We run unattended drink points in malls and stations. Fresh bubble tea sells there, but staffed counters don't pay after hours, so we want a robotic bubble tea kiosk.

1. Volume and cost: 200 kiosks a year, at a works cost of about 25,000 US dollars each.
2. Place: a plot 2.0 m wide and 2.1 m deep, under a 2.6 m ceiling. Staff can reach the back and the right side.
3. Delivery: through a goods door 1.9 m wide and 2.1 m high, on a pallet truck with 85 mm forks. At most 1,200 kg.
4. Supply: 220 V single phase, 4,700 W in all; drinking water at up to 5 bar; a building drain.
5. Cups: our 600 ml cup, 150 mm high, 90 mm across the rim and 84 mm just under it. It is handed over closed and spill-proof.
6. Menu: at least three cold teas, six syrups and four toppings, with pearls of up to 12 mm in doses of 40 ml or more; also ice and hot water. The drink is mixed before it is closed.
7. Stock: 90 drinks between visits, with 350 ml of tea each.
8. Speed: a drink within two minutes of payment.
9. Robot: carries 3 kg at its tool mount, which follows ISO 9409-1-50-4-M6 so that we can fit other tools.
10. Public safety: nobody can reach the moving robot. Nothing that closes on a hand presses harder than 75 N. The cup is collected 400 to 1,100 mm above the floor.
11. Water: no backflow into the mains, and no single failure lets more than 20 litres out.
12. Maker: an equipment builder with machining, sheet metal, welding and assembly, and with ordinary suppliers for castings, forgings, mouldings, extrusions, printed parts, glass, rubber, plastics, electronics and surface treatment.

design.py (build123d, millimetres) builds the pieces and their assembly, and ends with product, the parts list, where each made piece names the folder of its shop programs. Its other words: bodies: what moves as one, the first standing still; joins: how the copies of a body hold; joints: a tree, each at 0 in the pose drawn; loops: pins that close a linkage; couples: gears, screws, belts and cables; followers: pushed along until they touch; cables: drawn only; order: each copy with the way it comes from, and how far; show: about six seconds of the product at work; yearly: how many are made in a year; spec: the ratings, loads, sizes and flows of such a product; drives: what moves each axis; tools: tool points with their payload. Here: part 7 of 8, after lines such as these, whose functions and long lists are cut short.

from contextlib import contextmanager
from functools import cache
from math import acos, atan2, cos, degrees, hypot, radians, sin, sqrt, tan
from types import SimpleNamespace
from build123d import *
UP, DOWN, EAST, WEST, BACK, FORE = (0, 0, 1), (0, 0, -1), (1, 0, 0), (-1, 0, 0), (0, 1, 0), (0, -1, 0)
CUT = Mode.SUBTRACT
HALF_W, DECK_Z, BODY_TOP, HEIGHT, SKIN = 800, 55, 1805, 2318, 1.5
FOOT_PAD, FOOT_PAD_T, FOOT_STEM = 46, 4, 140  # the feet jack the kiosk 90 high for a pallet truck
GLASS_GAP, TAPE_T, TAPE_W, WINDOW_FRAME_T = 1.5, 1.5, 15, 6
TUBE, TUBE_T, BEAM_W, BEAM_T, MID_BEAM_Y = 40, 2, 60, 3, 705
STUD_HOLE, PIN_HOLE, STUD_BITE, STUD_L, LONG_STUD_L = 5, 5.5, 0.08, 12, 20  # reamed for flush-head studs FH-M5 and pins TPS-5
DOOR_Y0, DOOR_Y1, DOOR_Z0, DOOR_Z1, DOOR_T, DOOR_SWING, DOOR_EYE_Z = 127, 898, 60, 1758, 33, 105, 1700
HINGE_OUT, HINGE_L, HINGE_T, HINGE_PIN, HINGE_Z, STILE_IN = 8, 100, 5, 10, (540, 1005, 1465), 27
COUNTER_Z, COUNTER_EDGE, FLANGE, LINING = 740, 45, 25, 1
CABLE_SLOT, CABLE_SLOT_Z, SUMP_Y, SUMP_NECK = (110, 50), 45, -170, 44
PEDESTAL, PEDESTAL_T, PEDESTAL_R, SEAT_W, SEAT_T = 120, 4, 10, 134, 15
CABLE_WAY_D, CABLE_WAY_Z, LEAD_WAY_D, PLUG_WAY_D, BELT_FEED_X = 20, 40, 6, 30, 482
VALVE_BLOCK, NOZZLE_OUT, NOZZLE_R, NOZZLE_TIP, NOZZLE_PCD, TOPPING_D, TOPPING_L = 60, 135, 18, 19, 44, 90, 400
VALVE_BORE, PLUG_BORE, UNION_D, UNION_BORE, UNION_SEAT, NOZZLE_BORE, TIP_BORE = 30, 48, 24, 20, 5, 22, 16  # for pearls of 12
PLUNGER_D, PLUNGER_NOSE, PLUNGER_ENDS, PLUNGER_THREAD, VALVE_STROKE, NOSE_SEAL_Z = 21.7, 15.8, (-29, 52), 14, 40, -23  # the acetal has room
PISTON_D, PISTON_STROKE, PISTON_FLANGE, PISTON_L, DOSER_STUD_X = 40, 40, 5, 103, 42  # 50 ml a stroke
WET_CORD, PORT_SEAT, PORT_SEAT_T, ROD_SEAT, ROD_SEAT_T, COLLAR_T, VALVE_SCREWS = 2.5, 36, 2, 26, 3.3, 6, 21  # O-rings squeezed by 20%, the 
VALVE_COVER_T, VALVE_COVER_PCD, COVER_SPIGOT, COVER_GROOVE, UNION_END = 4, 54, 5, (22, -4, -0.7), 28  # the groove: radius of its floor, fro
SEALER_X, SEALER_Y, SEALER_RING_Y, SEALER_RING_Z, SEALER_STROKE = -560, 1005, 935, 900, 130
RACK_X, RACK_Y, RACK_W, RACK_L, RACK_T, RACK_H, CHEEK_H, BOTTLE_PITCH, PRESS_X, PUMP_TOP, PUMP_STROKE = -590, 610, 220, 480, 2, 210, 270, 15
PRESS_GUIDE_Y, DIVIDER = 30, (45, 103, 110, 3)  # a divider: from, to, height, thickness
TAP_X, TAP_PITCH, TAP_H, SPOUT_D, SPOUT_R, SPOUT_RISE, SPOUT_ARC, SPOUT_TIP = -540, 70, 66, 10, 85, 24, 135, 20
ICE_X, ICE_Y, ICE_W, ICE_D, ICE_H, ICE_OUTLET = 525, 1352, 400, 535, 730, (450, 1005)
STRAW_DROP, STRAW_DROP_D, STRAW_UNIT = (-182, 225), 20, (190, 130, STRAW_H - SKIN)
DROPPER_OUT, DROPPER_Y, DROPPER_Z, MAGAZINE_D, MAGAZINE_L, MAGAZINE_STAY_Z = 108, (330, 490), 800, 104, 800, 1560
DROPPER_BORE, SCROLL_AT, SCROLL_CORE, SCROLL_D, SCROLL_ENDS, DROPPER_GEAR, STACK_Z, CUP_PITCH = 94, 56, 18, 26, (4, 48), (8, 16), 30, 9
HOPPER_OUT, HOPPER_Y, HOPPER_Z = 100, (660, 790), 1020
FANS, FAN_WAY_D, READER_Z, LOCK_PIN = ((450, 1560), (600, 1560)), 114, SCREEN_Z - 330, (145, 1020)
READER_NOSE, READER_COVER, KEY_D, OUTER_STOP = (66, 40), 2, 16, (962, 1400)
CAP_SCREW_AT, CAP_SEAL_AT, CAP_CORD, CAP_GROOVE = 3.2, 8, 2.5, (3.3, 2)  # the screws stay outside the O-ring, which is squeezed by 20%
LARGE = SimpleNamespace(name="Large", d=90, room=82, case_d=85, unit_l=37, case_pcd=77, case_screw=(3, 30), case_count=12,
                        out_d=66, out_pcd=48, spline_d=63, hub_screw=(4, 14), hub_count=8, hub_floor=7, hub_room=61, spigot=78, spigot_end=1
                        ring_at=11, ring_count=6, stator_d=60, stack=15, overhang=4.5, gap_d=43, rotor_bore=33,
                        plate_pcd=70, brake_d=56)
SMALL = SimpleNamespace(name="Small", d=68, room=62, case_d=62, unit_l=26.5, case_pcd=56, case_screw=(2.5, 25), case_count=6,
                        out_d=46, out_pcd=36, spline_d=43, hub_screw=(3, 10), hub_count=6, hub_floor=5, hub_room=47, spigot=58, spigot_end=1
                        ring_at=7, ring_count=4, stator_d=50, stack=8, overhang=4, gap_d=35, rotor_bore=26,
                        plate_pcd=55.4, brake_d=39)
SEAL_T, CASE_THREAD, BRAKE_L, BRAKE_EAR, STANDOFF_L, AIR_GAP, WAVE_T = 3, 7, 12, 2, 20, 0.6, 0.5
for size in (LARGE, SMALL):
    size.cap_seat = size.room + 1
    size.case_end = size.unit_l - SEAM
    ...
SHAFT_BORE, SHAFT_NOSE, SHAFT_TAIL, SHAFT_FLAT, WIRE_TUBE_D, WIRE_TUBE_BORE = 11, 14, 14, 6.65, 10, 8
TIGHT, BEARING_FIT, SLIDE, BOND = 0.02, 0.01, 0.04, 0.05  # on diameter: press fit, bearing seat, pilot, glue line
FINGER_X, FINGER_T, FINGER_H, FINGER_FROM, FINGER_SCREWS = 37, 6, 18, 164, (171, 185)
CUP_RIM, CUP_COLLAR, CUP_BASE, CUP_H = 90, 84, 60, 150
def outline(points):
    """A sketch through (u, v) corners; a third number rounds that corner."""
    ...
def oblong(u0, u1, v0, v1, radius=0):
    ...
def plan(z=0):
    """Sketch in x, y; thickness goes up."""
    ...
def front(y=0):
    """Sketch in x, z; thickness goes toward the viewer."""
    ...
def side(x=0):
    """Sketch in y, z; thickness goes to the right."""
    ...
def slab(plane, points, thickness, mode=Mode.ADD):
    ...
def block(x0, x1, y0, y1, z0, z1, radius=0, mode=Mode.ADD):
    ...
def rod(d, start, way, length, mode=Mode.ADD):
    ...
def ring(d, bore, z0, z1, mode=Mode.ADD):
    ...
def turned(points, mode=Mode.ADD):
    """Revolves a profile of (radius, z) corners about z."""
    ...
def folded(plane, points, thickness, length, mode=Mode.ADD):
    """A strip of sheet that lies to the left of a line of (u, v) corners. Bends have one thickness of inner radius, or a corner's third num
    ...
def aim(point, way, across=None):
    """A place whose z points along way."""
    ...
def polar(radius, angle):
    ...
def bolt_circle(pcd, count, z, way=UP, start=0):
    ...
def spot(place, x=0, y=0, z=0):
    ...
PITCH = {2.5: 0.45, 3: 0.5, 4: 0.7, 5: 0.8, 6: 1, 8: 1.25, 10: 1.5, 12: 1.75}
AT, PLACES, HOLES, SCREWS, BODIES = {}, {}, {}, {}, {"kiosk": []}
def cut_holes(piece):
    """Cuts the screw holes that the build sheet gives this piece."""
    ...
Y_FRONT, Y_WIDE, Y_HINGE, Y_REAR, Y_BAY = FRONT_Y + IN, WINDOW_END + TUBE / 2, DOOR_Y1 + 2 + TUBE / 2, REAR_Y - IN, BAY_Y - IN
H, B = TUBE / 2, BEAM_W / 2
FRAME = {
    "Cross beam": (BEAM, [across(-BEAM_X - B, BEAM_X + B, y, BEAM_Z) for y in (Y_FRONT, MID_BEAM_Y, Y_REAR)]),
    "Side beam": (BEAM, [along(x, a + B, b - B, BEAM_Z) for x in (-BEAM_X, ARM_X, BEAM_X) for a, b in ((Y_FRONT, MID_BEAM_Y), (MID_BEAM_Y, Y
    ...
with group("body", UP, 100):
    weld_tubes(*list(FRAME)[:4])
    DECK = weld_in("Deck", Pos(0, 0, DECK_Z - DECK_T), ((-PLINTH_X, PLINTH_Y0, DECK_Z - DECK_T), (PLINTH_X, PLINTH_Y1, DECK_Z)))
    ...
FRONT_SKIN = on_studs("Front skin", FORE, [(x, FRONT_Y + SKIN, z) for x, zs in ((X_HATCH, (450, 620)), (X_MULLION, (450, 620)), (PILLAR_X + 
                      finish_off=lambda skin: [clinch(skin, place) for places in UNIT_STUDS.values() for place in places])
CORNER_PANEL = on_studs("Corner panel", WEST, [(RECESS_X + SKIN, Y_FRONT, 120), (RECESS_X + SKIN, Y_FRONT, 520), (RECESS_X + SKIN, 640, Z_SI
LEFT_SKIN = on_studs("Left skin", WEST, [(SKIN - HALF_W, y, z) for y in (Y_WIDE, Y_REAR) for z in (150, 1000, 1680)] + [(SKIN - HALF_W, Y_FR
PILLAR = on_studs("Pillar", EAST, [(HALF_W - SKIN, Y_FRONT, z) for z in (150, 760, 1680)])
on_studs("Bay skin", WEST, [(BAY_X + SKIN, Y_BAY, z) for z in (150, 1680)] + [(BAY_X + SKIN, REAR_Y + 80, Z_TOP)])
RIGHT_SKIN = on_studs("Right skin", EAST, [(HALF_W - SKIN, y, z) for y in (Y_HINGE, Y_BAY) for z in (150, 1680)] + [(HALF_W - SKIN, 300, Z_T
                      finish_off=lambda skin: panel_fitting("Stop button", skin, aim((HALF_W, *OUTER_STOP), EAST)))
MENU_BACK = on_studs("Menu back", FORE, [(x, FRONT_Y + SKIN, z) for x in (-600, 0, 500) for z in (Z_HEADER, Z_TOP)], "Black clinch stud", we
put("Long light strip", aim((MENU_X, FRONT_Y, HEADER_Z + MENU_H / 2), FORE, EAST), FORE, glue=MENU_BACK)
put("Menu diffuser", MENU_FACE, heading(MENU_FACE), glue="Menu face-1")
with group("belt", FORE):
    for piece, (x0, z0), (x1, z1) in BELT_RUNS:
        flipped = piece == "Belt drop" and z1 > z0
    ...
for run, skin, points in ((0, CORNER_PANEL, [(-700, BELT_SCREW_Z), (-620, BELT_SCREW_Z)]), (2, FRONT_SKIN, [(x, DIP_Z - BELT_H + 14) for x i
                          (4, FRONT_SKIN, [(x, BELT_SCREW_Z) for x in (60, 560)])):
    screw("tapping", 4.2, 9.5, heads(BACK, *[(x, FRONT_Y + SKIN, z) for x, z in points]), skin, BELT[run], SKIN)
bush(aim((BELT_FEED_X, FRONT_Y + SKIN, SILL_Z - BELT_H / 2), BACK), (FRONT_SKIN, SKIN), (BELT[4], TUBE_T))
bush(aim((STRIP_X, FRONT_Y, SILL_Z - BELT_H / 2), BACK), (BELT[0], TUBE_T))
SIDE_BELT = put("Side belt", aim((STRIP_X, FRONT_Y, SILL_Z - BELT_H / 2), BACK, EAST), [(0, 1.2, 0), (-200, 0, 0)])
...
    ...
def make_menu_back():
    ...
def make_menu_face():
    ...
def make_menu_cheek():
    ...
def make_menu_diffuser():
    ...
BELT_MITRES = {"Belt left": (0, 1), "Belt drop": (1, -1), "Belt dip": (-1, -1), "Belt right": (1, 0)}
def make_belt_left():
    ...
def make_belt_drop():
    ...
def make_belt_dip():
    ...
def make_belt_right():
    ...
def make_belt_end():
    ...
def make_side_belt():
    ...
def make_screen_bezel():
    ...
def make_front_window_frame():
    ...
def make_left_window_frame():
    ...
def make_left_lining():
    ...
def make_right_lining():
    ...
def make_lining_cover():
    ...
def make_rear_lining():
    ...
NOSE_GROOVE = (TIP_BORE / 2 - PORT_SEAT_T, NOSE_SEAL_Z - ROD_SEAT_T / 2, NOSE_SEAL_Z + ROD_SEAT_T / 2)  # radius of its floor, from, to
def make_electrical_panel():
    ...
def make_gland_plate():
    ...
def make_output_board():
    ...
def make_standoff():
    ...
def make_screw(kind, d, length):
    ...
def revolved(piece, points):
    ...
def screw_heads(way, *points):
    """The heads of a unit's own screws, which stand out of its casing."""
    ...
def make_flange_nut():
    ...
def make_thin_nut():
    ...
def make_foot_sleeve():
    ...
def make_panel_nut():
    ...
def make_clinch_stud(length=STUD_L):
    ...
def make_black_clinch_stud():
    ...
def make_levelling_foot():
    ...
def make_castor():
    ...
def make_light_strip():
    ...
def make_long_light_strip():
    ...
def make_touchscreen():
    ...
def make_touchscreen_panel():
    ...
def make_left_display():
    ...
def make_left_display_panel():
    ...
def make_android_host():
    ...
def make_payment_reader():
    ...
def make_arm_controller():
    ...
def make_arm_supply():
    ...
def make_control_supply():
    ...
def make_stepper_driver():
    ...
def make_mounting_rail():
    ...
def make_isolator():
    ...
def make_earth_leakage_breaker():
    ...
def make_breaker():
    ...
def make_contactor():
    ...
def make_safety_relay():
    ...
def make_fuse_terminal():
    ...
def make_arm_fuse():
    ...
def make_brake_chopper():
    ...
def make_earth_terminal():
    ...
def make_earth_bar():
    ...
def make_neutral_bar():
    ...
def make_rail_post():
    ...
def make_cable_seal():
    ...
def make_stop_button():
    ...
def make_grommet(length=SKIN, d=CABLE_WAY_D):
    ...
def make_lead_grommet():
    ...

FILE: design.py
def make_long_grommet():
    return make_grommet(PEDESTAL_T + 2)


def make_wide_grommet():
    return make_grommet(d=PLUG_WAY_D)


def make_cable_clip():
    with BuildPart() as clip:
        block(-10, 10, -10, 10, 0, 2, 2)
        block(-5.5, 5.5, -3, 3, 0, 16)
        rod(7.5, (0, -3, 10.5), BACK, 6, CUT)
    return clip.part


def make_edge_guard():
    length, width = CABLE_SLOT
    with BuildPart() as guard:
        for grow, z0, z1, mode in ((3, 0, 2, Mode.ADD), (0.3, -SKIN - 2, 0, Mode.ADD), (-2, -SKIN - 2, 2, CUT)):
            with BuildSketch(plan(z0)) as section:
                SlotOverall(length + 2 * grow, width + 2 * grow)
            extrude(section.sketch, z1 - z0, mode=mode)
    return guard.part


def make_clamp_union():
    start, clamp = -(VALVE_BLOCK + VALVE_COVER_T) / 2, -VALVE_BLOCK / 2 - 52
    with BuildPart() as union:
        rod(UNION_END, (0, start, 0), FORE, 74)
        rod(UNION_D - 0.1, (0, start, 0), FORE, NOZZLE_OUT - NOZZLE_R + UNION_SEAT + start)
        rod(58, (0, clamp + 7, 0), FORE, 14)
        block(-44, -26, clamp - 6, clamp + 6, -14, 14)  # wing screw of the clamp
        rod(UNION_BORE, (0, start, 0), FORE, NOZZLE_OUT, CUT)
    return union.part


def make_rotary_actuator():
    a = VALVE_BLOCK / 2
    with BuildPart() as actuator:
        slab(front(a + 8), centred(VALVE_BLOCK, 54, 4), 8)
        rod(38, (0, a + 8, 0), BACK, 30)
        rod(10.04, (0, a, 0), BACK, 25, CUT)
        cut_holes("Rotary actuator")
    return actuator.part


def make_rotary_plug():
    a = VALVE_BLOCK / 2
    with BuildPart() as plug:  # three ways: a quarter turn brings its side port over the piston, and its blind side under the hopper
        rod(PLUG_BORE - 0.06, (0, a - 0.05, 0), FORE, VALVE_BLOCK - 5.1)
        rod(10, (0, a - 1, 0), BACK, 25)
        rod(VALVE_BORE, (0, 0, -a), UP, VALVE_BLOCK, CUT)
        rod(VALVE_BORE - 4, (0, 0, 0), EAST, a, CUT)
        rod(UNION_BORE, (0, 0, 0), FORE, a, CUT)
    return plug.part


PISTON_FLOOR = -PISTON_FLANGE - PISTON_STROKE - 12


def make_dosing_piston():
    with BuildPart() as pump:
        slab(plan(-PISTON_FLANGE), centred(2 * DOSER_STUD_X + 16, VALVE_BLOCK + 4, 6), PISTON_FLANGE)
        ring(PISTON_D + 8, 0, -PISTON_L, -PISTON_FLANGE)
        turned([(0, 0), (PORT_SEAT / 2, 0), (PORT_SEAT / 2, -PORT_SEAT_T), (VALVE_BORE / 2, -PORT_SEAT_T), (VALVE_BORE / 2, -PISTON_FLANGE), (PISTON_D / 2, -PISTON_FLANGE),
                (PISTON_D / 2, PISTON_FLOOR), (5.02, PISTON_FLOOR), (5.02, 2 - PISTON_L), (0, 2 - PISTON_L)], CUT)
        cut_holes("Dosing piston")
    return pump.part


def make_dosing_piston_ram():
    r = (PISTON_D - SLIDE) / 2
    return revolved("", [(0, 2 - PISTON_L), (5, 2 - PISTON_L), (5, PISTON_FLOOR), (r, PISTON_FLOOR), (r, PISTON_FLOOR + 12), (0, PISTON_FLOOR + 12)])


def make_valve_cylinder():
    with BuildPart() as cylinder:
        slab(plan(95), centred(40, 40, 5), 62)
        ring(NOZZLE_PCD + 10, PLUNGER_D + 0.6, 35, 38)  # its foot keeps the plunger's O-ring in
        for angle in (45, 135, 225, 315):
            rod(7, (*polar(NOZZLE_PCD / 2, angle), 35), UP, 60)
            slab(plan(95).rotated((0, 0, angle - 45)), oblong(17, 20, -2.5, 2.5), 62, CUT)  # sensor grooves
        for z in (105, 146):
            rod(9, (-20, 8, z), WEST, 12)  # push-in fittings
        ring(10.04, 0, 95, 150, CUT)
        cut_holes("Valve cylinder")
    return cylinder.part


def make_valve_cylinder_rod():
    shoulder = PLUNGER_ENDS[1]
    return revolved("", [(0, shoulder - 12), (3, shoulder - 12), (3, shoulder), (5, shoulder), (5, 150 - VALVE_STROKE), (0, 150 - VALVE_STROKE)])


def make_ice_maker():
    x, y, over = ICE_W / 2, ICE_D / 2, 110
    with BuildPart() as unit:
        slab(plan(), centred(ICE_W + 2 * LUG, 40, 5, 0, -150), LUG_T)
        slab(side(-x), [(-y, 0), (y, 0), (y, ICE_H), (-y - over, ICE_H), (-y - over, 320), (20 - y - over, 320), (20 - y - over, 130, 6), (-y, 130)], ICE_W)
        for z in (ICE_H - 20, 316):  # seams of the lid and of the chute's cover
            slab(plan(z), centred(ICE_W + 2, ICE_D + 2 * over + 2), 2, CUT)
            block(1 - x, x - 1, (1 if z > 320 else 21) - y - over, y - 1, z, z + 2)
        screw_heads(FORE, *[(u, 20 - y - over, 300) for u in (15 - x, 0, x - 15)])
        screw_heads(WEST, *[(-x, 45 - y - over, z) for z in (150, 300)])
        rod(40, (ICE_OUTLET[0] - ICE_X, ICE_OUTLET[1] - ICE_Y + 12, 132), DOWN, 22)
        cut_holes("Ice maker")
    return unit.part


def make_ice_maker_front():
    return flat_sheet("", front(-ICE_D / 2 - 110), centred(ICE_W - 8, 385, 3, 0, 515), 4)


def make_ice_maker_display():
    return flat_sheet("", front(-ICE_D / 2 - 114), centred(110, 85, 6, 120, 440), 3)


RING_Z, RING_Y = SEALER_RING_Z - COUNTER_Z, SEALER_RING_Y - SEALER_Y


def make_sealer():
    with BuildPart() as sealer:
        block(-115, 115, 0, 275, 0, 215, 12)
        slab(front(275), [(-115, 200), (115, 200), (115, 450, 60), (-115, 450, 60)], 255)
        slab(front(20), [(-95, 235, 12), (95, 235, 12), (95, 435, 70), (-95, 435, 70)], 40)  # control head
        slab(front(120), [(-60, 440), (60, 440), (110, 540, 30), (60, 610, 40), (-60, 610, 40), (-110, 540, 30)], 30)  # reel carrier
        block(-75, 75, 0, 140, 6, 200, mode=CUT)
        block(-80.05, 80.05, 0, 250, RING_Z - 26.05, RING_Z - 19.95, mode=CUT)
        # Cup lifter: as the tray runs out, this ramp raises the cup 25 out of its ring, so that the fingers get under its rim
        slab(side(-35), [(RING_Y - 35, 0), (20, 0), (20, 6), (RING_Y + 30, RING_Z - CUP_H + 25), (RING_Y - 35, RING_Z - CUP_H + 25)], 70)
        for x in (-115, 84):  # covers of the tray's rails
            slab(side(x), [(14, 50), (14, RING_Z - 10), (-50, RING_Z - 10, 6), (-78, RING_Z - 40, 6), (-78, 75, 6), (-55, 50, 6)], 31)
        cut_holes("Sealer")
    return sealer.part


def make_sealer_tray():
    with BuildPart() as tray:
        slab(plan(RING_Z - 26), [(-80, RING_Y - 62, 50), (80, RING_Y - 62, 50), (80, 120), (-80, 120)], 6)
        rod(112, (0, RING_Y, RING_Z - 20), UP, 20)
        rod(CUP_COLLAR + 2, (0, RING_Y, RING_Z), DOWN, 26, CUT)
    return tray.part


def make_sealer_display():
    with BuildPart() as display:
        rod(150, (0, -20, 345), FORE, 2)
    return display.part


def make_sealer_reels():
    with BuildPart() as reels:
        block(-78, 78, 84, 90, 525, 545)
        for x in (-78, 78):
            rod(20, (x, 90, 535), FORE, 105)
            rod(100, (x, 78, 535), FORE, 78)  # film
            for y in (80, 0):
                rod(152, (x, y, 535), FORE, 4)
            with BuildSketch(front(0)) as vents:
                for start in range(15, 360, 90):
                    with BuildLine() as line:
                        CenterArc((x, 535), 60, start, 60)
                    SlotArc(line.line.edges()[0], 9)
            extrude(vents.sketch, 4, mode=CUT)
            with Locations(aim((x, -4, 535), BACK)):  # the film's core lies back in the flange
                Cylinder(36, 4, mode=CUT)
            rod(20, (x, 0, 535), FORE, 15)
            screw_heads(FORE, *[(x + u, -4, 535 + v) for u, v in (polar(44, 90 * k) for k in range(4))])
    return reels.part


def make_sealer_knobs():
    with BuildPart() as roller:
        rod(12, (-100, 5, 222), EAST, 200)
        for x in (-105, 105):
            rod(14, (x, 20, 222), FORE, 22)
            rod(26, (x, -2, 222), FORE, 16)
    return roller.part


def make_spout_tap():
    with BuildPart() as tap:
        turned([(4, -16), (6, -16), (6, 0), (17, 0), (17, 4), (14, 6), (14, TAP_H - 14), (8, TAP_H), (SPOUT_D / 2 + 0.05, TAP_H), (SPOUT_D / 2 + 0.05, TAP_H - 10), (4, TAP_H - 10)])
        rod(22, (8, 0, 30), EAST, 36)
        rod(6, (36, 0, 30), (0, -0.8, 0.6), 38)
    return tap.part


def make_syrup_bottle():
    with BuildPart() as bottle:
        for inset, mode in ((0, Mode.ADD), (2, CUT)):
            body = centred(150 - 2 * inset, 148 - 2 * inset, 16 - inset)
            slab(plan(inset), body, 170 - inset, mode)
            loft([plan(170) * outline(body), plan(205) * outline(centred(46 - 2 * inset, 46 - 2 * inset, 22 - inset))], mode=mode)
    return bottle.part


def make_pump_cap():
    return revolved("", [(8.05, 205), (26, 205), (26, 228, 3), (17, 228), (17, 244), (8.05, 244)])


def make_pump_head():
    with BuildPart() as head:
        ring(16, 0, 215, PUMP_TOP - 12)
        turned([(0, PUMP_TOP - 16), (20, PUMP_TOP - 16), (22, PUMP_TOP, 3), (0, PUMP_TOP)])
        slab(front(7), [(15, PUMP_TOP - 15), (165, PUMP_TOP - 15), (165, PUMP_TOP - 24), (175, PUMP_TOP - 24), (175, PUMP_TOP - 3, 5), (15, PUMP_TOP - 3)], 14)
    return head.part


def make_press_cylinder():
    with BuildPart() as cylinder:
        slab(plan(), centred(36, 90, 5), 220)
        ring(12.04, 0, 150, 220, CUT)
        for y in (-PRESS_GUIDE_Y, PRESS_GUIDE_Y):
            rod(16.04, (0, y, 100), UP, 120, CUT)
        cut_holes("Press cylinder")
    return cylinder.part


def make_press_cylinder_rod():
    with BuildPart() as ram:  # two guide rods take the moment of the overhung pump
        slab(plan(PUMP_TOP - 10), centred(30, 84, 5), 10)
        ring(12, 0, 150 + PUMP_STROKE, PUMP_TOP - 10)
        for y in (-PRESS_GUIDE_Y, PRESS_GUIDE_Y):
            rod(16, (0, y, PUMP_TOP - 10), DOWN, PUMP_TOP - 110 - PUMP_STROKE)
        cut_holes("Press cylinder rod")
    return ram.part


def make_straw_dispenser():
    width, depth, height = STRAW_UNIT
    with BuildPart() as unit:
        slab(plan(), centred(width, depth, 6), height)
        rod(STRAW_DROP_D - 2, (12 - width / 2, 0, 0), UP, height - 5, CUT)  # the straws stand upright, and drop one by one
        cut_holes("Straw dispenser")
    return unit.part


GEAR_RING = (SCROLL_AT + SCROLL_CORE / 2 + 0.05, 71)  # inner and outer radius


def make_cup_dropper():
    with BuildPart() as dropper:
        slab(plan(), [(-75, -75, 74), (DROPPER_OUT, -75), (DROPPER_OUT, 75), (-75, 75, 74)], 90)
        turned([(0, 0), (DROPPER_BORE / 2, 0), (DROPPER_BORE / 2, 65), (MAGAZINE_D / 2 + 0.5, 65), (MAGAZINE_D / 2 + 0.5, 90), (0, 90)], CUT)
        ring(2 * GEAR_RING[1] + 0.1, 2 * GEAR_RING[0] - 0.1, DROPPER_GEAR[0] - 0.05, DROPPER_GEAR[1] + 0.05, CUT)
        for place in bolt_circle(2 * SCROLL_AT, 4, 0, UP, 45):
            rod(SCROLL_CORE + 0.4, spot(place, z=SCROLL_ENDS[0] + 3), UP, SCROLL_ENDS[1] - SCROLL_ENDS[0] - 6, CUT)
            rod(8.05, spot(place, z=SCROLL_ENDS[0] - 0.05), UP, SCROLL_ENDS[1] - SCROLL_ENDS[0] + 0.1, CUT)
            rod(SCROLL_D + 1, spot(place, z=STACK_Z - 3), UP, CUP_PITCH + 4, CUT)
        cut_holes("Cup dropper")
    return dropper.part


def make_cup_dropper_ring():
    return revolved("", oblong(*GEAR_RING, *DROPPER_GEAR))  # its teeth are left off


def make_cup_dropper_scroll():
    """As it turns, its upper ledge runs in under the second rim, and its lower one out from under the first; then the stack sinks on to the lower one."""
    with BuildPart() as scroll:
        ring(8, 0, *SCROLL_ENDS)
        ring(SCROLL_CORE, 0, SCROLL_ENDS[0] + 3.05, SCROLL_ENDS[1] - 3.05)
        for top, start in ((STACK_Z, 90), (STACK_Z + CUP_PITCH - 0.2, -90)):
            revolve(Plane.XZ.rotated((0, 0, start)) * outline(oblong(4, SCROLL_D / 2, top - 2, top)), Axis.Z, 180)
    return scroll.part


def make_cup_stack():
    r, pitch = CUP_COLLAR / 2, CUP_PITCH
    rims = [corner for k in range(83) for corner in ((r, k * pitch), (CUP_RIM / 2, k * pitch), (CUP_RIM / 2, k * pitch + 1.5), (r, k * pitch + 1.5))]
    return revolved("", [(0, -CUP_H), (CUP_BASE / 2, -CUP_H), (r, -FINGER_H), *rims, (CUP_BASE / 2, 82 * pitch - CUP_H), (0, 82 * pitch - CUP_H)])


def make_hopper():
    with BuildPart() as hopper:
        turned([(20, -70), (22, -70), (47, -50, 20), (47, 270), (45, 270), (45, -49, 19), (20, -68)])
        rod(10, (0, 0, 0), EAST, 50, CUT)
    return hopper.part


def make_hopper_lid():
    return revolved("", [(0, 270), (49, 270), (49, 282, 3), (0, 284)])


def make_hopper_drive():
    with BuildPart() as box:
        block(47, HOPPER_OUT, -55, 55, -25, 65, 3)
        rod(8.04, (47, 0, 0), EAST, 30, CUT)
        cut_holes("Hopper drive")
    return box.part


def make_hopper_wheel():
    with BuildPart() as wheel:
        rod(8, (-38, 0, 0), EAST, 115)
        for angle in (0, 60, 120):
            slab(Plane.XY.rotated((angle, 0, 0)).offset(-1), centred(68, 68, 30), 2)
    return wheel.part


def make_hinge_leaf():
    stop = lambda s: (s * sin(radians(DOOR_SWING)) - HINGE_OUT * cos(radians(DOOR_SWING)), -s * cos(radians(DOOR_SWING)) - HINGE_OUT * sin(radians(DOOR_SWING)))
    back, face, end, knuckle = -HINGE_OUT, HINGE_T - HINGE_OUT, HINGE_L / 2, HINGE_L / 5
    with BuildPart() as leaf:
        block(back, face, HINGE_OUT + 1, 40, -end, end + 16)
        for z0, z1 in ((-end, -knuckle - 0.1), (knuckle + 0.1, end)):
            ring(2 * HINGE_OUT, 0, z0, z1)
            block(back, face, 0, HINGE_OUT + 2, z0, z1)
        ring(HINGE_PIN, 0, -knuckle - 1, knuckle + 1)
        slab(plan(end + 2), [stop(8), stop(22), (face - 1, 26), (face - 1, HINGE_OUT + 2)], 14)  # the door opens against this
        cut_holes("Hinge leaf")
    return leaf.part


def make_hinge_flap():
    back, face, end, knuckle = -HINGE_OUT, HINGE_T - HINGE_OUT, HINGE_L / 2, HINGE_L / 5
    with BuildPart() as flap:
        block(back, face, -42, -HINGE_OUT - 1, -end, end)
        block(back, face, -HINGE_OUT - 2, 0, -knuckle, knuckle)
        ring(2 * HINGE_OUT, 0, -knuckle, knuckle)
        ring(HINGE_PIN + 0.06, 0, -knuckle, knuckle, CUT)
        cut_holes("Hinge flap")
    return flap.part


def make_door_handle():
    with BuildPart() as handle:
        folded(front(6), [(66, 0), (66, 30, 5), (-66, 30, 5), (-66, 0)], 12, 12)
        cut_holes("Door handle")
    return handle.part


def make_door_lock():
    with BuildPart() as lock:
        slab(plan(-40), [(LOCK_TAB - 4, -32), (LOCK_TAB, -32), (LOCK_TAB, 0), (0, 0), (0, 40), (-30, 40), (-30, 0), (LOCK_TAB - 4, 0)], 80)
        block(-30, LOCK_TAB, -32, 0, -14, 14)  # housing of the key release
        rod(KEY_D, (LOCK_TAB, -H, 0), WEST, 14, CUT)
        rod(13, (0, LOCK_PIN[0] - Y_FRONT - H, 0), WEST, 25, CUT)
        cut_holes("Door lock")
    return lock.part


KEY_L = HALF_W - LINING_X1 + 10


def make_key_release():
    with BuildPart() as cylinder:
        turned([(0, -KEY_L), (KEY_D / 2, -KEY_L), (KEY_D / 2, 0), (12, 0), (11, 3), (0, 3)])
        block(-4, 4, -0.8, 0.8, -3, 3, mode=CUT)
    return cylinder.part


def make_lock_pin():
    return revolved("Lock pin", [(0, 0), (5, 0), (5, 13), (3, 13), (3, 17), (5, 17), (2.5, 22), (0, 22)])


def make_downlight():
    return revolved("", [(0, -2), (22, -2), (24, -4), (35, -2), (35, 0), (27.5, 0), (27.5, 22), (0, 22)])

def make_camera():
    with BuildPart() as camera:
        turned([(0, 0), (45, 0), (45, -22), (36, -26), (36, -80, 34), (0, -80)])
        rod(26, (0, -28, -50), FORE, 10, CUT)
        cut_holes("Camera")
    return camera.part


def make_camera_eye():
    with BuildPart() as eye:
        rod(26, (0, -28, -50), FORE, 6)
    return eye.part


def make_exhaust_fan():
    with BuildPart() as fan:
        slab(plan(), centred(120, 120, 6), 38)
        ring(FAN_WAY_D, 50, 0, 38, CUT)
        for z in (0, 36):  # a guard on each side
            for d in (64, 80, 96):
                ring(d + 2, d - 2, z, z + 2)
            block(-58, 58, -1, 1, z, z + 2)
            block(-1, 1, -58, 58, z, z + 2)
        cut_holes("Exhaust fan")
    return fan.part


# ======================================================================== Materials and bought units

def made(material, finish, *names, **more):
    return {name: {"folder": name.lower().replace(" ", "_").replace("-", "_"), "material": material, "finish": finish, **more} for name in names}


def thread(d, start, end, male=False, pitch=None):
    return {"male": male, "d": d, "pitch": pitch or PITCH[d], "from": start, "to": end}


def bought(name, sold_as, finish, grams, material=None, threads=(), **more):
    tapped = [thread(h.d, h.at, tuple(Vector(h.at) + Vector(h.along) * h.depth)) for h in HOLES.get(name, {}).values() if h.kind == "tapped"]
    return {name: {"bought": sold_as, "finish": finish, "grams": grams, **({"material": material} if material else {}),
                   **({"threads": [*tapped, *threads]} if tapped or threads else {}), **more}}


def joint_units(size, frame, torque, motor, brake, grams):
    n, reducer = size.name, f"strain wave reducer, flat hollow unit CSD-{frame}-2UH, {size.case_d} x {size.unit_l}, with crossed roller output bearing, 100 to 1, {torque[0]} N m, {torque[1]} at peak"
    motor = f"frameless torque motor {size.stator_d} x {size.stack}, bore {size.rotor_bore}, 48 V, {motor} N m"
    brake = f"spring-applied brake {brake} N m, 24 V, bore {SHAFT_TAIL}, {size.brake_d} x {BRAKE_L}"
    return (bought(f"{n} reducer case", reducer, "grey steel", grams[0], "alloy steel") | bought(f"{n} reducer output", reducer, "bright steel", grams[1], "alloy steel")
            | bought(f"{n} wave generator", reducer, "bright steel", grams[2], "bearing steel")
            | bought(f"{n} stator", motor, "copper", grams[3], "laminated silicon steel, copper") | bought(f"{n} rotor", motor, "nickel", grams[4], "steel ring with neodymium magnets")
            | bought(f"{n} brake", brake, "blackened steel", grams[5], "steel") | bought(f"{n} brake disc", brake, "grey steel", grams[6], "steel")
            | bought(f"{n} lip seal", f"shaft seal {size.out_d} x {size.case_d} x {SEAL_T}", "black rubber", 5, "rubber NBR")
            | {f"{n} O-ring": {"bought": f"ORING {size.cap_seat - 2 * CAP_GROOVE[1]:g}x{CAP_CORD}"}})


ALU, STEEL, SHEET, INOX = "aluminium 6061-T6", "mild steel S235", "steel DC01", "stainless steel 304"
WHITE, GREY, BLACK = "#f0f0ee paint", "#78787a paint", "#262626 paint"
HARD_SCREWS = ("Cap screw M2.5x25", "Cap screw M3x30", "Cap screw M3x10", "Cap screw M4x14")  # class 12.9: their friction carries the joints' peak torque
TUBE_BEARING, HAND_LIGHT = "thin-section ball bearing 6700, 10 x 15 x 4", "membrane key 22 with LED ring, 12 V 0.2 W"
PIECES = (
    made("aluminium A356", WHITE, "Arm foot", "Shoulder housing", "Upper arm housing", "Elbow housing", "Wrist housing", "Swivel housing", "Hand housing")
    | made("aluminium 6063-T6", WHITE, "Upper arm tube", "Forearm tube")
    | made("rubber EPDM", "#8c8e90 rubber", "Joint band", "Upper arm band", "Forearm band")
    | made("PA12", WHITE, "Large cap", "Small cap", "Hand cap", "Shoulder cap", "Gripper head", "Gripper cover")
    | made("steel C45", "bright steel", "Large rotor shaft", "Small rotor shaft")
    | made(ALU, "aluminium", "Large hub", "Small hub", "Large bearing plate", "Small bearing plate", "Large wire tube", "Small wire tube", "Encoder hub", "Gripper adapter", "Gripper barrel", "Gripper yoke")
    | made(ALU, WHITE, "Tool flange")
    | made(ALU, "#b01e28 anodised aluminium", "Gripper crank", "Gripper link", "Finger carrier", "Cup finger")
    | made("FR4", "green", "Joint driver")
    | joint_units(LARGE, 25, (47, 110), 0.75, 1, (640, 420, 140, 195, 80, 170, 15)) | joint_units(SMALL, 17, (16, 37), 0.25, 0.3, (250, 150, 60, 85, 33, 80, 10))
    | {"Bearing outer ring": {"bought": "BEARING 6802"}, "Bearing inner ring": {"bought": "BEARING 6802"}}
    | bought("Wave washer", "wave washer for bearing preload, 23.7 x 19.5, 40 N", "blackened steel", 0.3, "spring steel")
    | bought("Lead sleeve", "silicone sleeve 8.3 x 7, 4 long", "white silicone", 0.2, "silicone")
    | bought("Harness sleeve", "silicone sleeve 8.3 x 7, 8 long", "white silicone", 0.2, "silicone")
    | bought("Tube bearing outer ring", TUBE_BEARING, "bright steel", 0.9, "bearing steel") | bought("Tube bearing inner ring", TUBE_BEARING, "bright steel", 0.6, "bearing steel")
    | bought("Motor encoder ring", "magnetic encoder ring 24, bore 17, 64 poles", "black plastic", 5, "steel, bonded ferrite")
    | bought("Output encoder ring", "absolute magnetic encoder ring 24, bore 10, 19 bit", "black plastic", 6, "steel, bonded ferrite")
    | bought("Encoder reader", "two-track magnetic encoder reader 3.3 V", "black plastic", 2, "tinned copper, epoxy")
    | bought("Harness socket", "keyed right-angle board socket with latch, 2 poles of 15 A (30 A at peak) and 2 for signals", "black plastic", 2, "gilded brass, PA6")
    | bought("Harness plug", "keyed latching cable plug, 2 poles of 15 A (30 A at peak) and 2 for signals, crimp contacts of 3 that click in and out from behind", "#e8c818 plastic", 1.5, "gilded brass, PA6")
    | bought("Harness grip", "strain relief bush for a hole of 12, for three leads of 2.2", "black rubber", 0.3, "rubber EPDM")
    | bought("Hand light", HAND_LIGHT, "#20e070 plastic", 0.3, "PC") | bought("Hand light button", HAND_LIGHT, "white plastic", 0.3, "PC")
    | bought("Teach button", "signal push button M8, gilded contact", "stainless steel", 5, "stainless steel", [thread(8, (0, 0, 0), (0, 0, -8), True)])
    | bought("Tool fuse", "wire-ended fuse 2 A 63 V", "black plastic", 0.5, "PA6")
    | bought("Standoff", "male-female hexagon standoff M2.5 x 20 + 6, 5 across flats, brass", "brass", 3.5, "brass",
             [thread(2.5, (0, 0, 0), (0, 0, -6), True), thread(2.5, (0, 0, STANDOFF_L), (0, 0, STANDOFF_L - 7))])
    | bought("Light ring", "LED status ring 84 with push button, 12 V 1 W", "#20e070 plastic", 14, "PC")
    | bought("Light ring button", "LED status ring 84 with push button, 12 V 1 W", "#a8aaac plastic", 18, "PC")
    | bought("Tool socket", "M8 circular connector, 4 poles, panel socket with plug", "black plastic", 9, "brass, TPU", [thread(8, (0, 0, 0), (0, 0, -5), True)])
    | bought("Gripper servo", "linear servo actuator 48 V 12 W, self-locking screw, 300 N, stroke 10", "blackened steel", 190, "steel")
    | bought("Gripper servo rod", "linear servo actuator 48 V 12 W, self-locking screw, 300 N, stroke 10", "bright steel", 15, "stainless steel")
    | bought("Cup", "drinking cup 600 ml, rim 90", "clear", 14, "PP", prop=True)
    | {f"Dowel {d}x{length}": {"bought": f"ISO2338 {d}x{length}"} for d, length in ((4, 40), (6, 20))}
    | bought("Grooved pin", "centre-grooved pin 3 x 20, ISO 8742", "stainless steel", 1, "stainless steel")
    | bought("Link pin", "headed pin 4 x 22.5 with a groove for a clip", "stainless steel", 2.4, "stainless steel") | {"Link pin clip": {"bought": "DIN6799 3.2"}}
    | {piece: {"bought": standard, "finish": "blackened steel" if piece in HARD_SCREWS else "stainless steel"} for piece, standard in SCREWS.items()}
    | bought("Security screw M6x12", SCREWS["Security screw M6x12"], "stainless steel", 4, "stainless steel", [thread(6, (0, 0, 0), (0, 0, -12), True)])
    | bought("Security tapping screw 4.2x9.5", SCREWS["Security tapping screw 4.2x9.5"], "stainless steel", 2, "stainless steel", [thread(4.2, (0, 0, 0), (0, 0, -9.5), True, -1.4)])
)


def unit(sold_as, *parts):
    """The parts of one bought unit: name, finish, grams, and more words."""
    return {k: v for name, finish, grams, *more in parts for k, v in bought(name, sold_as, finish, grams, **(more[0] if more else {})).items()}


def threaded(d, start, end, male, pitch=None):
    return {"threads": [thread(d, (0, 0, start), (0, 0, end), male, pitch)]}


STAINLESS, PALE, WOOD = "stainless steel", "#e4e4e2 paint", "#c07c28 paint"
FLUSH_STUD = "self-clinching flush-head stud M5 x 13.5, hardened steel"
GLAZING_TAPE = f"structural glazing tape {TAPE_W} x {TAPE_T}"
PIECES |= (
    made(STEEL, PALE, *FRAME, "Pedestal", "Pedestal seat", "Backing plate", "Front window frame", "Left window frame") | made(STEEL, GREY, "Door stile", "Door head")
    | made(STEEL, BLACK, "Deck", "Bay deck", "Front skirt", "Left skirt", "Right skirt", *BELT_MITRES, "Belt end", "Side belt")
    | made(SHEET, GREY, "Front skin", "Left skin", "Pillar", "Bay skin", "Right skin", "Rear panel", "Service panel", "Door skin", "Bay roof")
    | made(SHEET, BLACK, "Corner panel", "Corner cover", "Menu back", "Menu face", "Menu cheek", "Cornice soffit", "Cornice plate", "Cornice fascia", "Roof",
           "Crown front", "Crown back", "Centre sign", "Round sign back", "Round sign rim")
    | made(SHEET, WHITE, "Left lining", "Right lining", "Lining cover", "Rear lining", "Door liner", "Ceiling", "Left cabinet front", "Rear cabinet front", "Front cabinet back", "Partition",
           "Louvred panel", "Outlet box", "Outlet box side", "Outlet box top", "Vent hood", "Vent hood side", "Vent hood hanger", "Rack stand", "Bottle tray", "Bottle divider", "Electrical cover",
           "Magazine stay")
    | made(INOX, WHITE, "Drip tray", "Drip tray side", "Drip grid")
    | made("galvanised steel DX51D", "zinc steel", "Electrical panel", "Gland plate", "Slide bracket", "Motor plate")
    | made("aluminium 5052-H32", "aluminium", "Tread plate", "Front floor rim", "Rear floor rim", "Floor collar")
    | made(INOX, STAINLESS, "Left counter", "Rear counter", "Front counter", "Cup well", "Hatch plate", "Hatch sleeve", "Hatch chamber", "Chamber side", "Well shutter", "Lift post", "Straw box", "Straw box cover",
           "Doser shelf", "Nozzle block", "Nozzle block side", "Valve block", "Valve cover", "Topping nozzle", "Spout", "Syrup shelf", "Chamber collar",
           "Hose guide", "End cover")
    | made("aluminium 6063-T6", WOOD, "Slat") | made("aluminium 5052-H32", BLACK, "Hatch door") | made("aluminium 5052-H32", WHITE, "Press plate") | made(ALU, "aluminium", "Carriage")
    | made("acrylic", "#3a302e plastic", "Menu diffuser") | made("acrylic", "#38383a plastic", "Round sign face") | made("acrylic", "#202020 plastic", "Notice plate")
    | made("acrylic", "#10e0ec plastic", "Screen bezel") | made("acrylic", "white plastic", "Hatch surround") | made("acrylic", "clear", "Cup magazine")
    | made("PP", "white plastic", "Topping cylinder") | made("acetal (POM)", "white plastic", "Topping lid", "Lift platform") | made("HDPE", "black plastic", "Hatch guide")
    | made("acetal (POM)", "white plastic", "Valve plunger", **threaded(6, PLUNGER_ENDS[1], PLUNGER_ENDS[1] - PLUNGER_THREAD, False)) | made("PP", "#44464c plastic", "Topping collar")
    | made("FR4", "green", "Output board")
    | bought("Front glass", "laminated safety glass 3 + 3 mm, cut by water jet to the front window, edges ground", "clear", 8400, "glass") | bought("Left glass", "toughened glass 6 mm, 580 x 808", "clear", 7100, "glass")
    | bought("Front glazing tape", GLAZING_TAPE + ", 3.3 m", "#78787a rubber", 55, "acrylic foam") | bought("Left glazing tape", GLAZING_TAPE + ", 2.7 m", "#78787a rubber", 45, "acrylic foam")
    | bought("Setting block", "glazing block 80 x 10 x 1.5", "black plastic", 1, "PVC")
    | bought("Clinch stud", FLUSH_STUD, GREY, 2, "steel", **threaded(5, 1, 12, True)) | bought("Black clinch stud", FLUSH_STUD, BLACK, 2, "steel", **threaded(5, 1, 12, True))
    | bought("Stainless stud", "self-clinching flush-head stud M5 x 21.5 for stainless sheet", STAINLESS, 3, "stainless steel", **threaded(5, 1, LONG_STUD_L, True))
    | bought("Clinch pin", "self-clinching flush-head pilot pin 5 x 13.5, hardened steel", WHITE, 2, "steel")
    | bought("Earth stud", FLUSH_STUD, "zinc steel", 2, "steel", **threaded(5, 1, 12, True)) | bought("Earth lock washer", "toothed lock washer 5.3, DIN 6797", "zinc steel", 0.3, "spring steel")
    | bought("Earth lug", "crimp ring terminal M5, 4 to 6 mm2, for an earth lead", "tin", 2, "tinned copper") | bought("Rope eye", "swaged eye end 6.6 for a polyamide rope of 6", STAINLESS, 14, INOX)
    | bought("Tread foot", "round foot 25 x 75, female M5", "black plastic", 45, "PA6, brass")
    | {piece: {"bought": f"ORING {bore:g}x{WET_CORD}", "material": "rubber EPDM"}
       for piece, bore in (("Port O-ring", PORT_SEAT - 2 * WET_CORD), ("Plunger O-ring", NOZZLE_BORE - 0.5), ("Nose O-ring", 2 * NOSE_GROOVE[0]), ("Cover O-ring", 2 * COVER_GROOVE[0]))}
    | {"Knurled nut": {"bought": "DIN466 M5", "finish": STAINLESS}}
    | bought("Flange nut", "hexagon flange nut M5, DIN 6923", "zinc steel", 2, "steel", **threaded(5, 0, 5, False))
    | bought("Foot sleeve", "weld-in threaded sleeve M12, 20 x 37", "steel", 60, "steel", **threaded(12, BEAM_T - TUBE, 0, False)) | {"Thin nut": {"bought": "ISO4035 M12"}}
    | bought("Panel nut", "panel nut M22 x 1.5", "black plastic", 3, "PA6", **threaded(22, -6, 0, False, 1.5))
    | bought("Levelling foot", "levelling foot M12 x 140 with nylon locking patch, hexagon pad 46, 8 kN", "zinc steel", 170, "steel", **threaded(12, FOOT_PAD_T, FOOT_PAD_T + FOOT_STEM, True))
    | bought("Castor", "low machine castor, wheel 40, stem M12, 300 kg", "zinc steel", 420, "steel, polyurethane", **threaded(12, 0, 14, True))
    | bought("Light strip", "LED strip 24 V 4 W, 460 long, self-adhesive", "#fff0d0 plastic", 20, "PC")
    | bought("Long light strip", "LED strip 24 V 12 W, 1300 long, self-adhesive", "#fff0d0 plastic", 55, "PC")
    | bought("Round sign lamp", "LED sign module 150, 24 V 6 W", "white plastic", 60, "PC")
    | unit("touch monitor 29 inch with a reader bay behind its cover glass, 12 V 35 W, VESA 200", ("Touchscreen", "#1c1c1c plastic", 7500), ("Touchscreen panel", "#d8d0d4 plastic", 1200))
    | unit("advertising display 32 inch, 230 V 50 W, VESA 200", ("Left display", "#1c1c1c plastic", 10500), ("Left display panel", "#d8d0c8 plastic", 1000))
    | unit("advertising display 43 inch, 230 V 70 W, VESA 200", ("Right display", "#1c1c1c plastic", 15000), ("Right display panel", "#d8d0c8 plastic", 1500))
    | bought("Android host", "Android computer with Wi-Fi, 12 V 15 W", "black plastic", 450) | bought("Payment reader", "contactless payment reader 12 V 3 W", "black plastic", 120)
    | bought("Freezer", "ingredient freezer 230 V 250 W with thermostat", STAINLESS, 65000, "steel") | bought("Freezer door", "insulated lift-off freezer door with magnet gasket", STAINLESS, 3000, "steel, ferrite magnet")
    | unit("insulated freezer lid with recessed handle", ("Freezer lid", STAINLESS, 6000), ("Freezer handle", "black plastic", 30))
    | bought("Tea barrel", "ingredient barrel 10 L", "white plastic", 650, "PP") | bought("Water drum", "drinking water canister 15 L with an overflow tail 19, bore 16", "#b8d0e8 plastic", 800, "HDPE")
    | bought("Syrup container", "ingredient container 3.7 L", "clear", 260, "PP") | bought("Waste tank", "flat waste canister 6 L with two necks and two hose tails", "white plastic", 450, "HDPE")
    | bought("Float valve", "canister cap with a float valve for 6 bar, and switches for low and high level, 24 V 0.1 W", "white plastic", 110, "PP")
    | bought("Sump pump", "submersible drain pump 4 L/min, 95 C, with level control and a high-level switch, 24 V 15 W", "#3a3a3a plastic", 260, "PP")
    | bought("Syrup pumps", "six peristaltic dosing pumps in one case, 24 V 10 W each, RS-485", "#3a3a3a plastic", 2600)
    | bought("Water pump", "drinking water pump 2 L/min with three solenoid valves, 24 V 45 W, RS-485", "#3a3a3a plastic", 1500)
    | bought("Hot tank", "vented hot water tank 16 L, 95 C, 230 V 1000 W with thermostat and thermal fuse", STAINLESS, 11000)
    | bought("Air compressor", "oil-free air compressor with 8 L receiver and regulator, 230 V 550 W", "#3060a0 paint", 19000)
    | bought("Valve bank", "air valve terminal, 18 solenoid valves and dump valve, 24 V 20 W, RS-485", "aluminium", 1600)
    | bought("Tea pump", "reversing peristaltic pump with driver, 24 V 20 W, 1.5 L/min, RS-485", "#3a3a3a plastic", 520) | bought("Water filter", "water filter cartridge 10 inch", "white plastic", 1100)
    | bought("Pearl warmer", "pearl warmer 4 L, 230 V 200 W with thermostat and thermal fuse", STAINLESS, 3200)
    | bought("Arm controller", "arm controller 48 V, bus current limited to 15 A, with two-channel stop input", "#3a3a3a paint", 1300) | bought("Arm supply", "enclosed power supply 230 V to 48 V 1000 W", "aluminium", 1400)
    | bought("Control supply", "enclosed power supply 230 V to 24 V and 12 V, 350 W", "aluminium", 750) | bought("Stepper driver", "closed-loop stepper driver 24 V 3 A, RS-485", "black plastic", 220)
    | bought("Mounting rail", "mounting rail TH35 x 400", "zinc steel", 140) | bought("Isolator", "main switch and circuit breaker, 2 poles 230 V 25 A, rail clip", "#d8d8d0 plastic", 180)
    | bought("Earth leakage breaker", "residual-current device 40 A 30 mA, rail clip", "#d8d8d0 plastic", 220) | bought("Breaker", "circuit breaker 230 V 10 A, rail clip", "#d8d8d0 plastic", 110)
    | bought("Contactor", "contactor with four poles of 25 A and a mirror contact, coil 24 V, rail clip", "#606468 plastic", 340) | bought("Safety relay", "two-channel safety relay 24 V, rail clip", "#e8c818 plastic", 170)
    | bought("Fuse terminal", "fuse terminal with a fuse of 6.3 A, rail clip", "#d8d8d0 plastic", 25) | bought("Earth terminal", "earth terminal block with a metal foot, rail clip", "#70b030 plastic", 40)
    | bought("Earth bar", "earth terminal bar, 16 ways, rail clip", "#70b030 plastic", 130) | bought("Neutral bar", "insulated neutral terminal bar, 12 ways, rail clip", "#3070d0 plastic", 100)
    | bought("Rail post", "spacer sleeve 12 x 4.5 x 52", "zinc steel", 40, "steel") | bought("Cable seal", "self-adhesive cable entry foam 30 x 20, 422 long", "black rubber", 25, "EPDM foam")
    | bought("Breaker lid", "hinged clear window with gasket for 15 rail modules, IP65", "clear", 160, "PC")
    | bought("Filter fan", "filter fan 90 with splash hood, IP55, 25 m3/h, 24 V 2 W", "#d8d8d0 plastic", 180) | bought("Outlet filter", "outlet filter 90 with splash hood, IP55", "#d8d8d0 plastic", 90)
    | bought("Arm fuse", "fuse holder with a DC fuse 10 x 38 of 15 A, rail clip", "#d8d8d0 plastic", 70)
    | bought("Brake chopper", "brake chopper for a 48 V bus, clamps at 54 V, with resistor, 50 W, 900 W at peak, rail clip", "aluminium", 380)
    | bought("Light curtain", "slim safety light curtain 260, sender or receiver, 24 V 2 W", "black plastic", 60)
    | bought("Sensing edge", "pressure-sensitive safety edge 20 x 6 with a clip-on foot and lead, 292 long, trips at 10 N", "black rubber", 45, "rubber EPDM")
    | bought("Sleeve trim", "edge trim for sheet of 1, 220 long", "black rubber", 4, "rubber EPDM")
    | bought("Stop button", "emergency stop button 22 mm, two break contacts", "#d01818 plastic", 60, **threaded(22, -22, 0, True, 1.5))
    | bought("Mains gland", "cable gland M22 with cord grip", "black plastic", 15, "PA6", **threaded(22, -10, 0, True, 1.5))
    | bought("Bulkhead union", "bulkhead hose union M22, tail 13, bore 10, with a flap against backflow", "white plastic", 20, "acetal (POM)", **threaded(22, -10, 0, True, 1.5))
    | bought("Inlet valve", "bulkhead solenoid valve M22, normally closed, with check valve and flow regulator 2 L/min, drinking water, 10 bar, 24 V 6 W", "white plastic", 130, "PA6", **threaded(22, -22, 0, True, 1.5))
    | bought("Leak sensor", "floor water sensor, 24 V 0.5 W", "#3a3a3a plastic", 30)
    | unit("profile rail MGN12 x 313, tapped M4 from below, with block MGN12C", ("Guide rail", "bright steel", 200), ("Guide block", "bright steel", 45))
    | unit("short stepper NEMA 17, 0.12 N m, IP65, with encoder and lead screw Tr8x8 with knurled nut, 24 V 1 A", ("Stepper", "blackened steel", 170), ("Lead screw", "bright steel", 110), ("Lead nut", "brass", 17))
    | unit("solenoid guard bolt 8 x 12, spring-locked, with two-channel switch, 24 V 6 W, 1000 N", ("Hatch lock", "#c02020 plastic", 160), ("Hatch lock bolt", "bright steel", 22))
    | unit("linear slide actuator with self-locking screw and driver, stroke 100, 30 N, 24 V 10 W, RS-485", ("Shutter drive", "aluminium", 420), ("Shutter carriage", "aluminium", 50))
    | bought("Shutter switch", "inductive safety switch, two channels, 24 V 1 W", "#e8c818 plastic", 30)
    | bought("Cam lock", "cam lock 19 mm", "chrome", 35, "zinc", **threaded(19, -14, 0, True, 1))
    | bought("Cam lock tongue", "nut and tongue for a cam lock 19 mm", "zinc steel", 14, "steel", **threaded(19, -5, 0, False, 1))
    | bought("Tea nozzle", "push-in nozzle with grommet groove and hose tail 6.4", "white silicone", 2, "silicone")
    | bought("Drain fitting", "weld-in hose tail 13", WHITE, 12, INOX) | bought("Chamber drain", "weld-in hose tail 13", STAINLESS, 12, INOX)
    | bought("Floor drain", "weld-in aluminium hose tail 13", "aluminium", 4, "aluminium 5052-H32")
    | bought("Grommet", "sleeve grommet for a hole of 20", "black rubber", 1, "rubber EPDM") | bought("Long grommet", "sleeve grommet for a hole of 20, 6 long", "black rubber", 2, "rubber EPDM")
    | bought("Wide grommet", "sleeve grommet for a hole of 30", "black rubber", 2, "rubber EPDM") | bought("Cable clip", "self-adhesive cable clip for 7", "white plastic", 2, "PA6")
    | bought("Lead grommet", "sleeve grommet for a hole of 6, 4 long", "black rubber", 0.2, "rubber EPDM")
    | bought("Edge guard", "oval sleeve grommet for a slot of 110 x 50", "black rubber", 6, "rubber EPDM")
    | bought("Clamp union", "hygienic clamp union with weld ends, 1 inch", STAINLESS, 300, INOX)
    | unit("spring-return rotary air cylinder, 90 degrees, 1.5 N m, with sealed three-way plug 48 in a PTFE sleeve, 6 bar",
           ("Rotary actuator", "aluminium", 240), ("Rotary plug", "white plastic", 360, {"material": "PTFE on a stainless steel core"}))

    | unit("piston dosing pump 40 x 40, 50 ml, on a spring-return air cylinder, 6 bar", ("Dosing piston", STAINLESS, 680, {"material": INOX}), ("Dosing piston ram", STAINLESS, 140, {"material": INOX}))
    | unit("compact air cylinder 25 x 40 whose spring extends it with 60 to 110 N, on four posts and a foot, 6 bar, pulls 247 N",
           ("Valve cylinder", "aluminium", 280), ("Valve cylinder rod", "bright steel", 30, threaded(6, PLUNGER_ENDS[1], PLUNGER_ENDS[1] - 12, True)))
    | unit("ice maker and dispenser 18 L with 24 V dispense input, 230 V 450 W", ("Ice maker", STAINLESS, 56000), ("Ice maker front", "#242020 plastic", 700), ("Ice maker display", "#90b0e0 plastic", 100))
    | unit("automatic cup sealer 90 mm with tray motor, cup lifter and 24 V start input, 230 V 400 W with thermostat and thermal fuse", ("Sealer", "white plastic", 24000), ("Sealer tray", "aluminium", 600),
           ("Sealer display", "#181818 plastic", 60), ("Sealer reels", "white plastic", 1900), ("Sealer knobs", "black plastic", 150))
    | bought("Spout tap", "drinking tap base with lever, stem M12", STAINLESS, 260, INOX, **threaded(12, -16, 0, True))
    | unit("syrup bottle 3.7 L with sprung hand pump", ("Syrup bottle", "#8a4818 plastic", 260), ("Pump head", "white plastic", 35), ("Pump cap", "white plastic", 25))
    | unit("spring-return air cylinder 25 x 25 with two guide rods, 6 bar, pulls 190 N", ("Press cylinder", "aluminium", 1100), ("Press cylinder rod", "bright steel", 620))
    | bought("Straw dispenser", "straw dispenser with gear motor 24 V 5 W, RS-485", "#606468 plastic", 1400)
    | unit("cup dropper 90 mm with four scrolls in a planetary ring gearbox, gear motor 24 V 8 W and home switch",
           ("Cup dropper", "white plastic", 1010), ("Cup dropper ring", "white plastic", 30), ("Cup dropper scroll", "white plastic", 15))
    | bought("Cup stack", "sleeve of 83 cups, rim 90", "#dfe4e6 plastic", 1160, "PP", prop=True)
    | unit("granule dispenser 650 ml with paddle wheel and gear motor 24 V 5 W", ("Hopper drive", STAINLESS, 650), ("Hopper wheel", "white plastic", 30), ("Hopper", "clear", 190), ("Hopper lid", STAINLESS, 60))
    | unit("heavy door hinge 100, pin 10, 60 kg, with a stop at 105 degrees", ("Hinge leaf", "blackened steel", 290), ("Hinge flap", "blackened steel", 170))
    | bought("Door handle", "bow handle 120", "black plastic", 45)
    | bought("Door lock", "guard lock with two-channel safety switch, spring-locked, with inside release and a seat for a key release, 24 V 4 W, 2000 N", "#c02020 plastic", 420,
             threads=[thread(KEY_D, (LOCK_TAB, -H, 0), (LOCK_TAB - 14, -H, 0), pitch=1)])
    | bought("Key release", "key release cylinder M16 x 52 for a guard lock", "chrome", 80, "brass", **threaded(KEY_D, 12 - KEY_L, -KEY_L, True, 1))
    | bought("Lock pin", "locking pin 10 x 22 for a guard lock", STAINLESS, 10, INOX)
    | bought("Downlight", "LED downlight 55 with spring clip, 24 V 3 W", "white plastic", 45)
    | unit("dome camera 12 V 3 W", ("Camera", "white plastic", 280), ("Camera eye", "black plastic", 10)) | bought("Exhaust fan", "fan 120 x 38 with two guards, 180 m3/h, 24 V 8 W", "black plastic", 260)
)


def copies(piece, shape):
    return [place * shape for place in PLACES[piece]]


if __name__ == "__main__":
    assembly = Compound(children=[
        *copies("Cross beam", make_cross_beam()),  # Cross beam
        *copies("Side beam", make_side_beam()),  # Side beam
        *copies("Bay side beam", make_bay_side_beam()),  # Bay side beam
        *copies("Bay cross beam", make_bay_cross_beam()),  # Bay cross beam
        *copies("Deck", make_deck()),  # Deck
        *copies("Bay deck", make_bay_deck()),  # Bay deck
        *copies("Front skirt", make_front_skirt()),  # Front skirt
        *copies("Left skirt", make_left_skirt()),  # Left skirt
        *copies("Right skirt", make_right_skirt()),  # Right skirt
        *copies("Corner post", make_corner_post()),  # Corner post
        *copies("Front post", make_front_post()),  # Front post
        *copies("Short post", make_short_post()),  # Short post
        *copies("Wide post", make_wide_post()),  # Wide post
        *copies("Latch post", make_latch_post()),  # Latch post
        *copies("Hinge post", make_hinge_post()),  # Hinge post
        *copies("Bay left post", make_bay_left_post()),  # Bay left post
        *copies("Bay right post", make_bay_right_post()),  # Bay right post
        *copies("Front sill", make_front_sill()),  # Front sill
        *copies("Hatch sill", make_hatch_sill()),  # Hatch sill
        *copies("Left rail", make_left_rail()),  # Left rail
        *copies("Header rail", make_header_rail()),  # Header rail
        *copies("Stub post", make_stub_post()),  # Stub post
        *copies("Left top rail", make_left_top_rail()),  # Left top rail
        *copies("Return rail", make_return_rail()),  # Return rail
        *copies("Bay rail", make_bay_rail()),  # Bay rail
        *copies("Door rail", make_door_rail()),  # Door rail
        *copies("Right rail", make_right_rail()),  # Right rail
        *copies("Rear rail", make_rear_rail()),  # Rear rail
        *copies("Backing plate", make_backing_plate()),  # Backing plate
        *copies("Front window frame", make_front_window_frame()),  # Front window frame
        *copies("Left window frame", make_left_window_frame()),  # Left window frame
        *copies("Pedestal", make_pedestal()),  # Pedestal
        *copies("Pedestal seat", make_pedestal_seat()),  # Pedestal seat
        *copies("Foot sleeve", make_foot_sleeve()),  # Foot sleeve
        *copies("Levelling foot", make_levelling_foot()),  # Levelling foot
        *copies("Castor", make_castor()),  # Castor
        *copies("Thin nut", make_thin_nut()),  # Thin nut
        *copies("Front skin", make_front_skin()),  # Front skin
        *copies("Clinch stud", make_clinch_stud()),  # Clinch stud
        *copies("Flange nut", make_flange_nut()),  # Flange nut
        *copies("Corner panel", make_corner_panel()),  # Corner panel
        *copies("Black clinch stud", make_black_clinch_stud()),  # Black clinch stud
        *copies("Left skin", make_left_skin()),  # Left skin
        *copies("Pillar", make_pillar()),  # Pillar
        *copies("Bay skin", make_bay_skin()),  # Bay skin
        *copies("Right skin", make_right_skin()),  # Right skin
        *copies("Stop button", make_stop_button()),  # Stop button
        *copies("Panel nut", make_panel_nut()),  # Panel nut
        *copies("Menu back", make_menu_back()),  # Menu back
        *copies("Menu face", make_menu_face()),  # Menu face
        *copies("Menu cheek", make_menu_cheek()),  # Menu cheek
        *copies("Long light strip", make_long_light_strip()),  # Long light strip
        *copies("Menu diffuser", make_menu_diffuser()),  # Menu diffuser
        *copies("Belt left", make_belt_left()),  # Belt left
        *copies("Belt drop", make_belt_drop()),  # Belt drop
        *copies("Belt dip", make_belt_dip()),  # Belt dip
        *copies("Belt right", make_belt_right()),  # Belt right
        *copies("Belt end", make_belt_end()),  # Belt end
        *copies("Tapping screw 4.2x9.5", make_screw("tapping", 4.2, 9.5)),  # Tapping screw 4.2x9.5
        *copies("Lead grommet", make_lead_grommet()),  # Lead grommet
        *copies("Side belt", make_side_belt()),  # Side belt
        *copies("Light strip", make_light_strip()),  # Light strip
        *copies("Touchscreen", make_touchscreen()),  # Touchscreen
        *copies("Touchscreen panel", make_touchscreen_panel()),  # Touchscreen panel
        *copies("Button screw M6x10", make_screw("button", 6, 10)),  # Button screw M6x10
        *copies("Wide grommet", make_wide_grommet()),  # Wide grommet
        *copies("Screen bezel", make_screen_bezel()),  # Screen bezel
        *copies("Left display", make_left_display()),  # Left display
        *copies("Left display panel", make_left_display_panel()),  # Left display panel
        *copies("Android host", make_android_host()),  # Android host
        *copies("Payment reader", make_payment_reader()),  # Payment reader
        *copies("Left lining", make_left_lining()),  # Left lining
        *copies("Right lining", make_right_lining()),  # Right lining
        *copies("Button screw M4x8", make_screw("button", 4, 8)),  # Button screw M4x8
        *copies("Lining cover", make_lining_cover()),  # Lining cover
        *copies("Rear lining", make_rear_lining()),  # Rear lining
        *copies("Long grommet", make_long_grommet()),  # Long grommet
        *copies("Electrical panel", make_electrical_panel()),  # Electrical panel
        *copies("Arm controller", make_arm_controller()),  # Arm controller
        *copies("Arm supply", make_arm_supply()),  # Arm supply
        *copies("Control supply", make_control_supply()),  # Control supply
        *copies("Stepper driver", make_stepper_driver()),  # Stepper driver
        *copies("Rail post", make_rail_post()),  # Rail post
        *copies("Mounting rail", make_mounting_rail()),  # Mounting rail
        *copies("Cap screw M4x60", make_screw("cap", 4, 60)),  # Cap screw M4x60
        *copies("Gland plate", make_gland_plate()),  # Gland plate
        *copies("Button screw M4x6", make_screw("button", 4, 6)),  # Button screw M4x6
        *copies("Cable seal", make_cable_seal()),  # Cable seal
        *copies("Isolator", make_isolator()),  # Isolator
        *copies("Earth leakage breaker", make_earth_leakage_breaker()),  # Earth leakage breaker
        *copies("Breaker", make_breaker()),  # Breaker
        *copies("Arm fuse", make_arm_fuse()),  # Arm fuse
        *copies("Fuse terminal", make_fuse_terminal()),  # Fuse terminal
        *copies("Neutral bar", make_neutral_bar()),  # Neutral bar
        *copies("Earth bar", make_earth_bar()),  # Earth bar
        *copies("Earth terminal", make_earth_terminal()),  # Earth terminal
        *copies("Contactor", make_contactor()),  # Contactor
        *copies("Safety relay", make_safety_relay()),  # Safety relay
        *copies("Brake chopper", make_brake_chopper()),  # Brake chopper
        *copies("Standoff", make_standoff()),  # Standoff
        *copies("Output board", make_output_board()),  # Output board
        *copies("Cap screw M2.5x6", make_screw("cap", 2.5, 6)),  # Cap screw M2.5x6
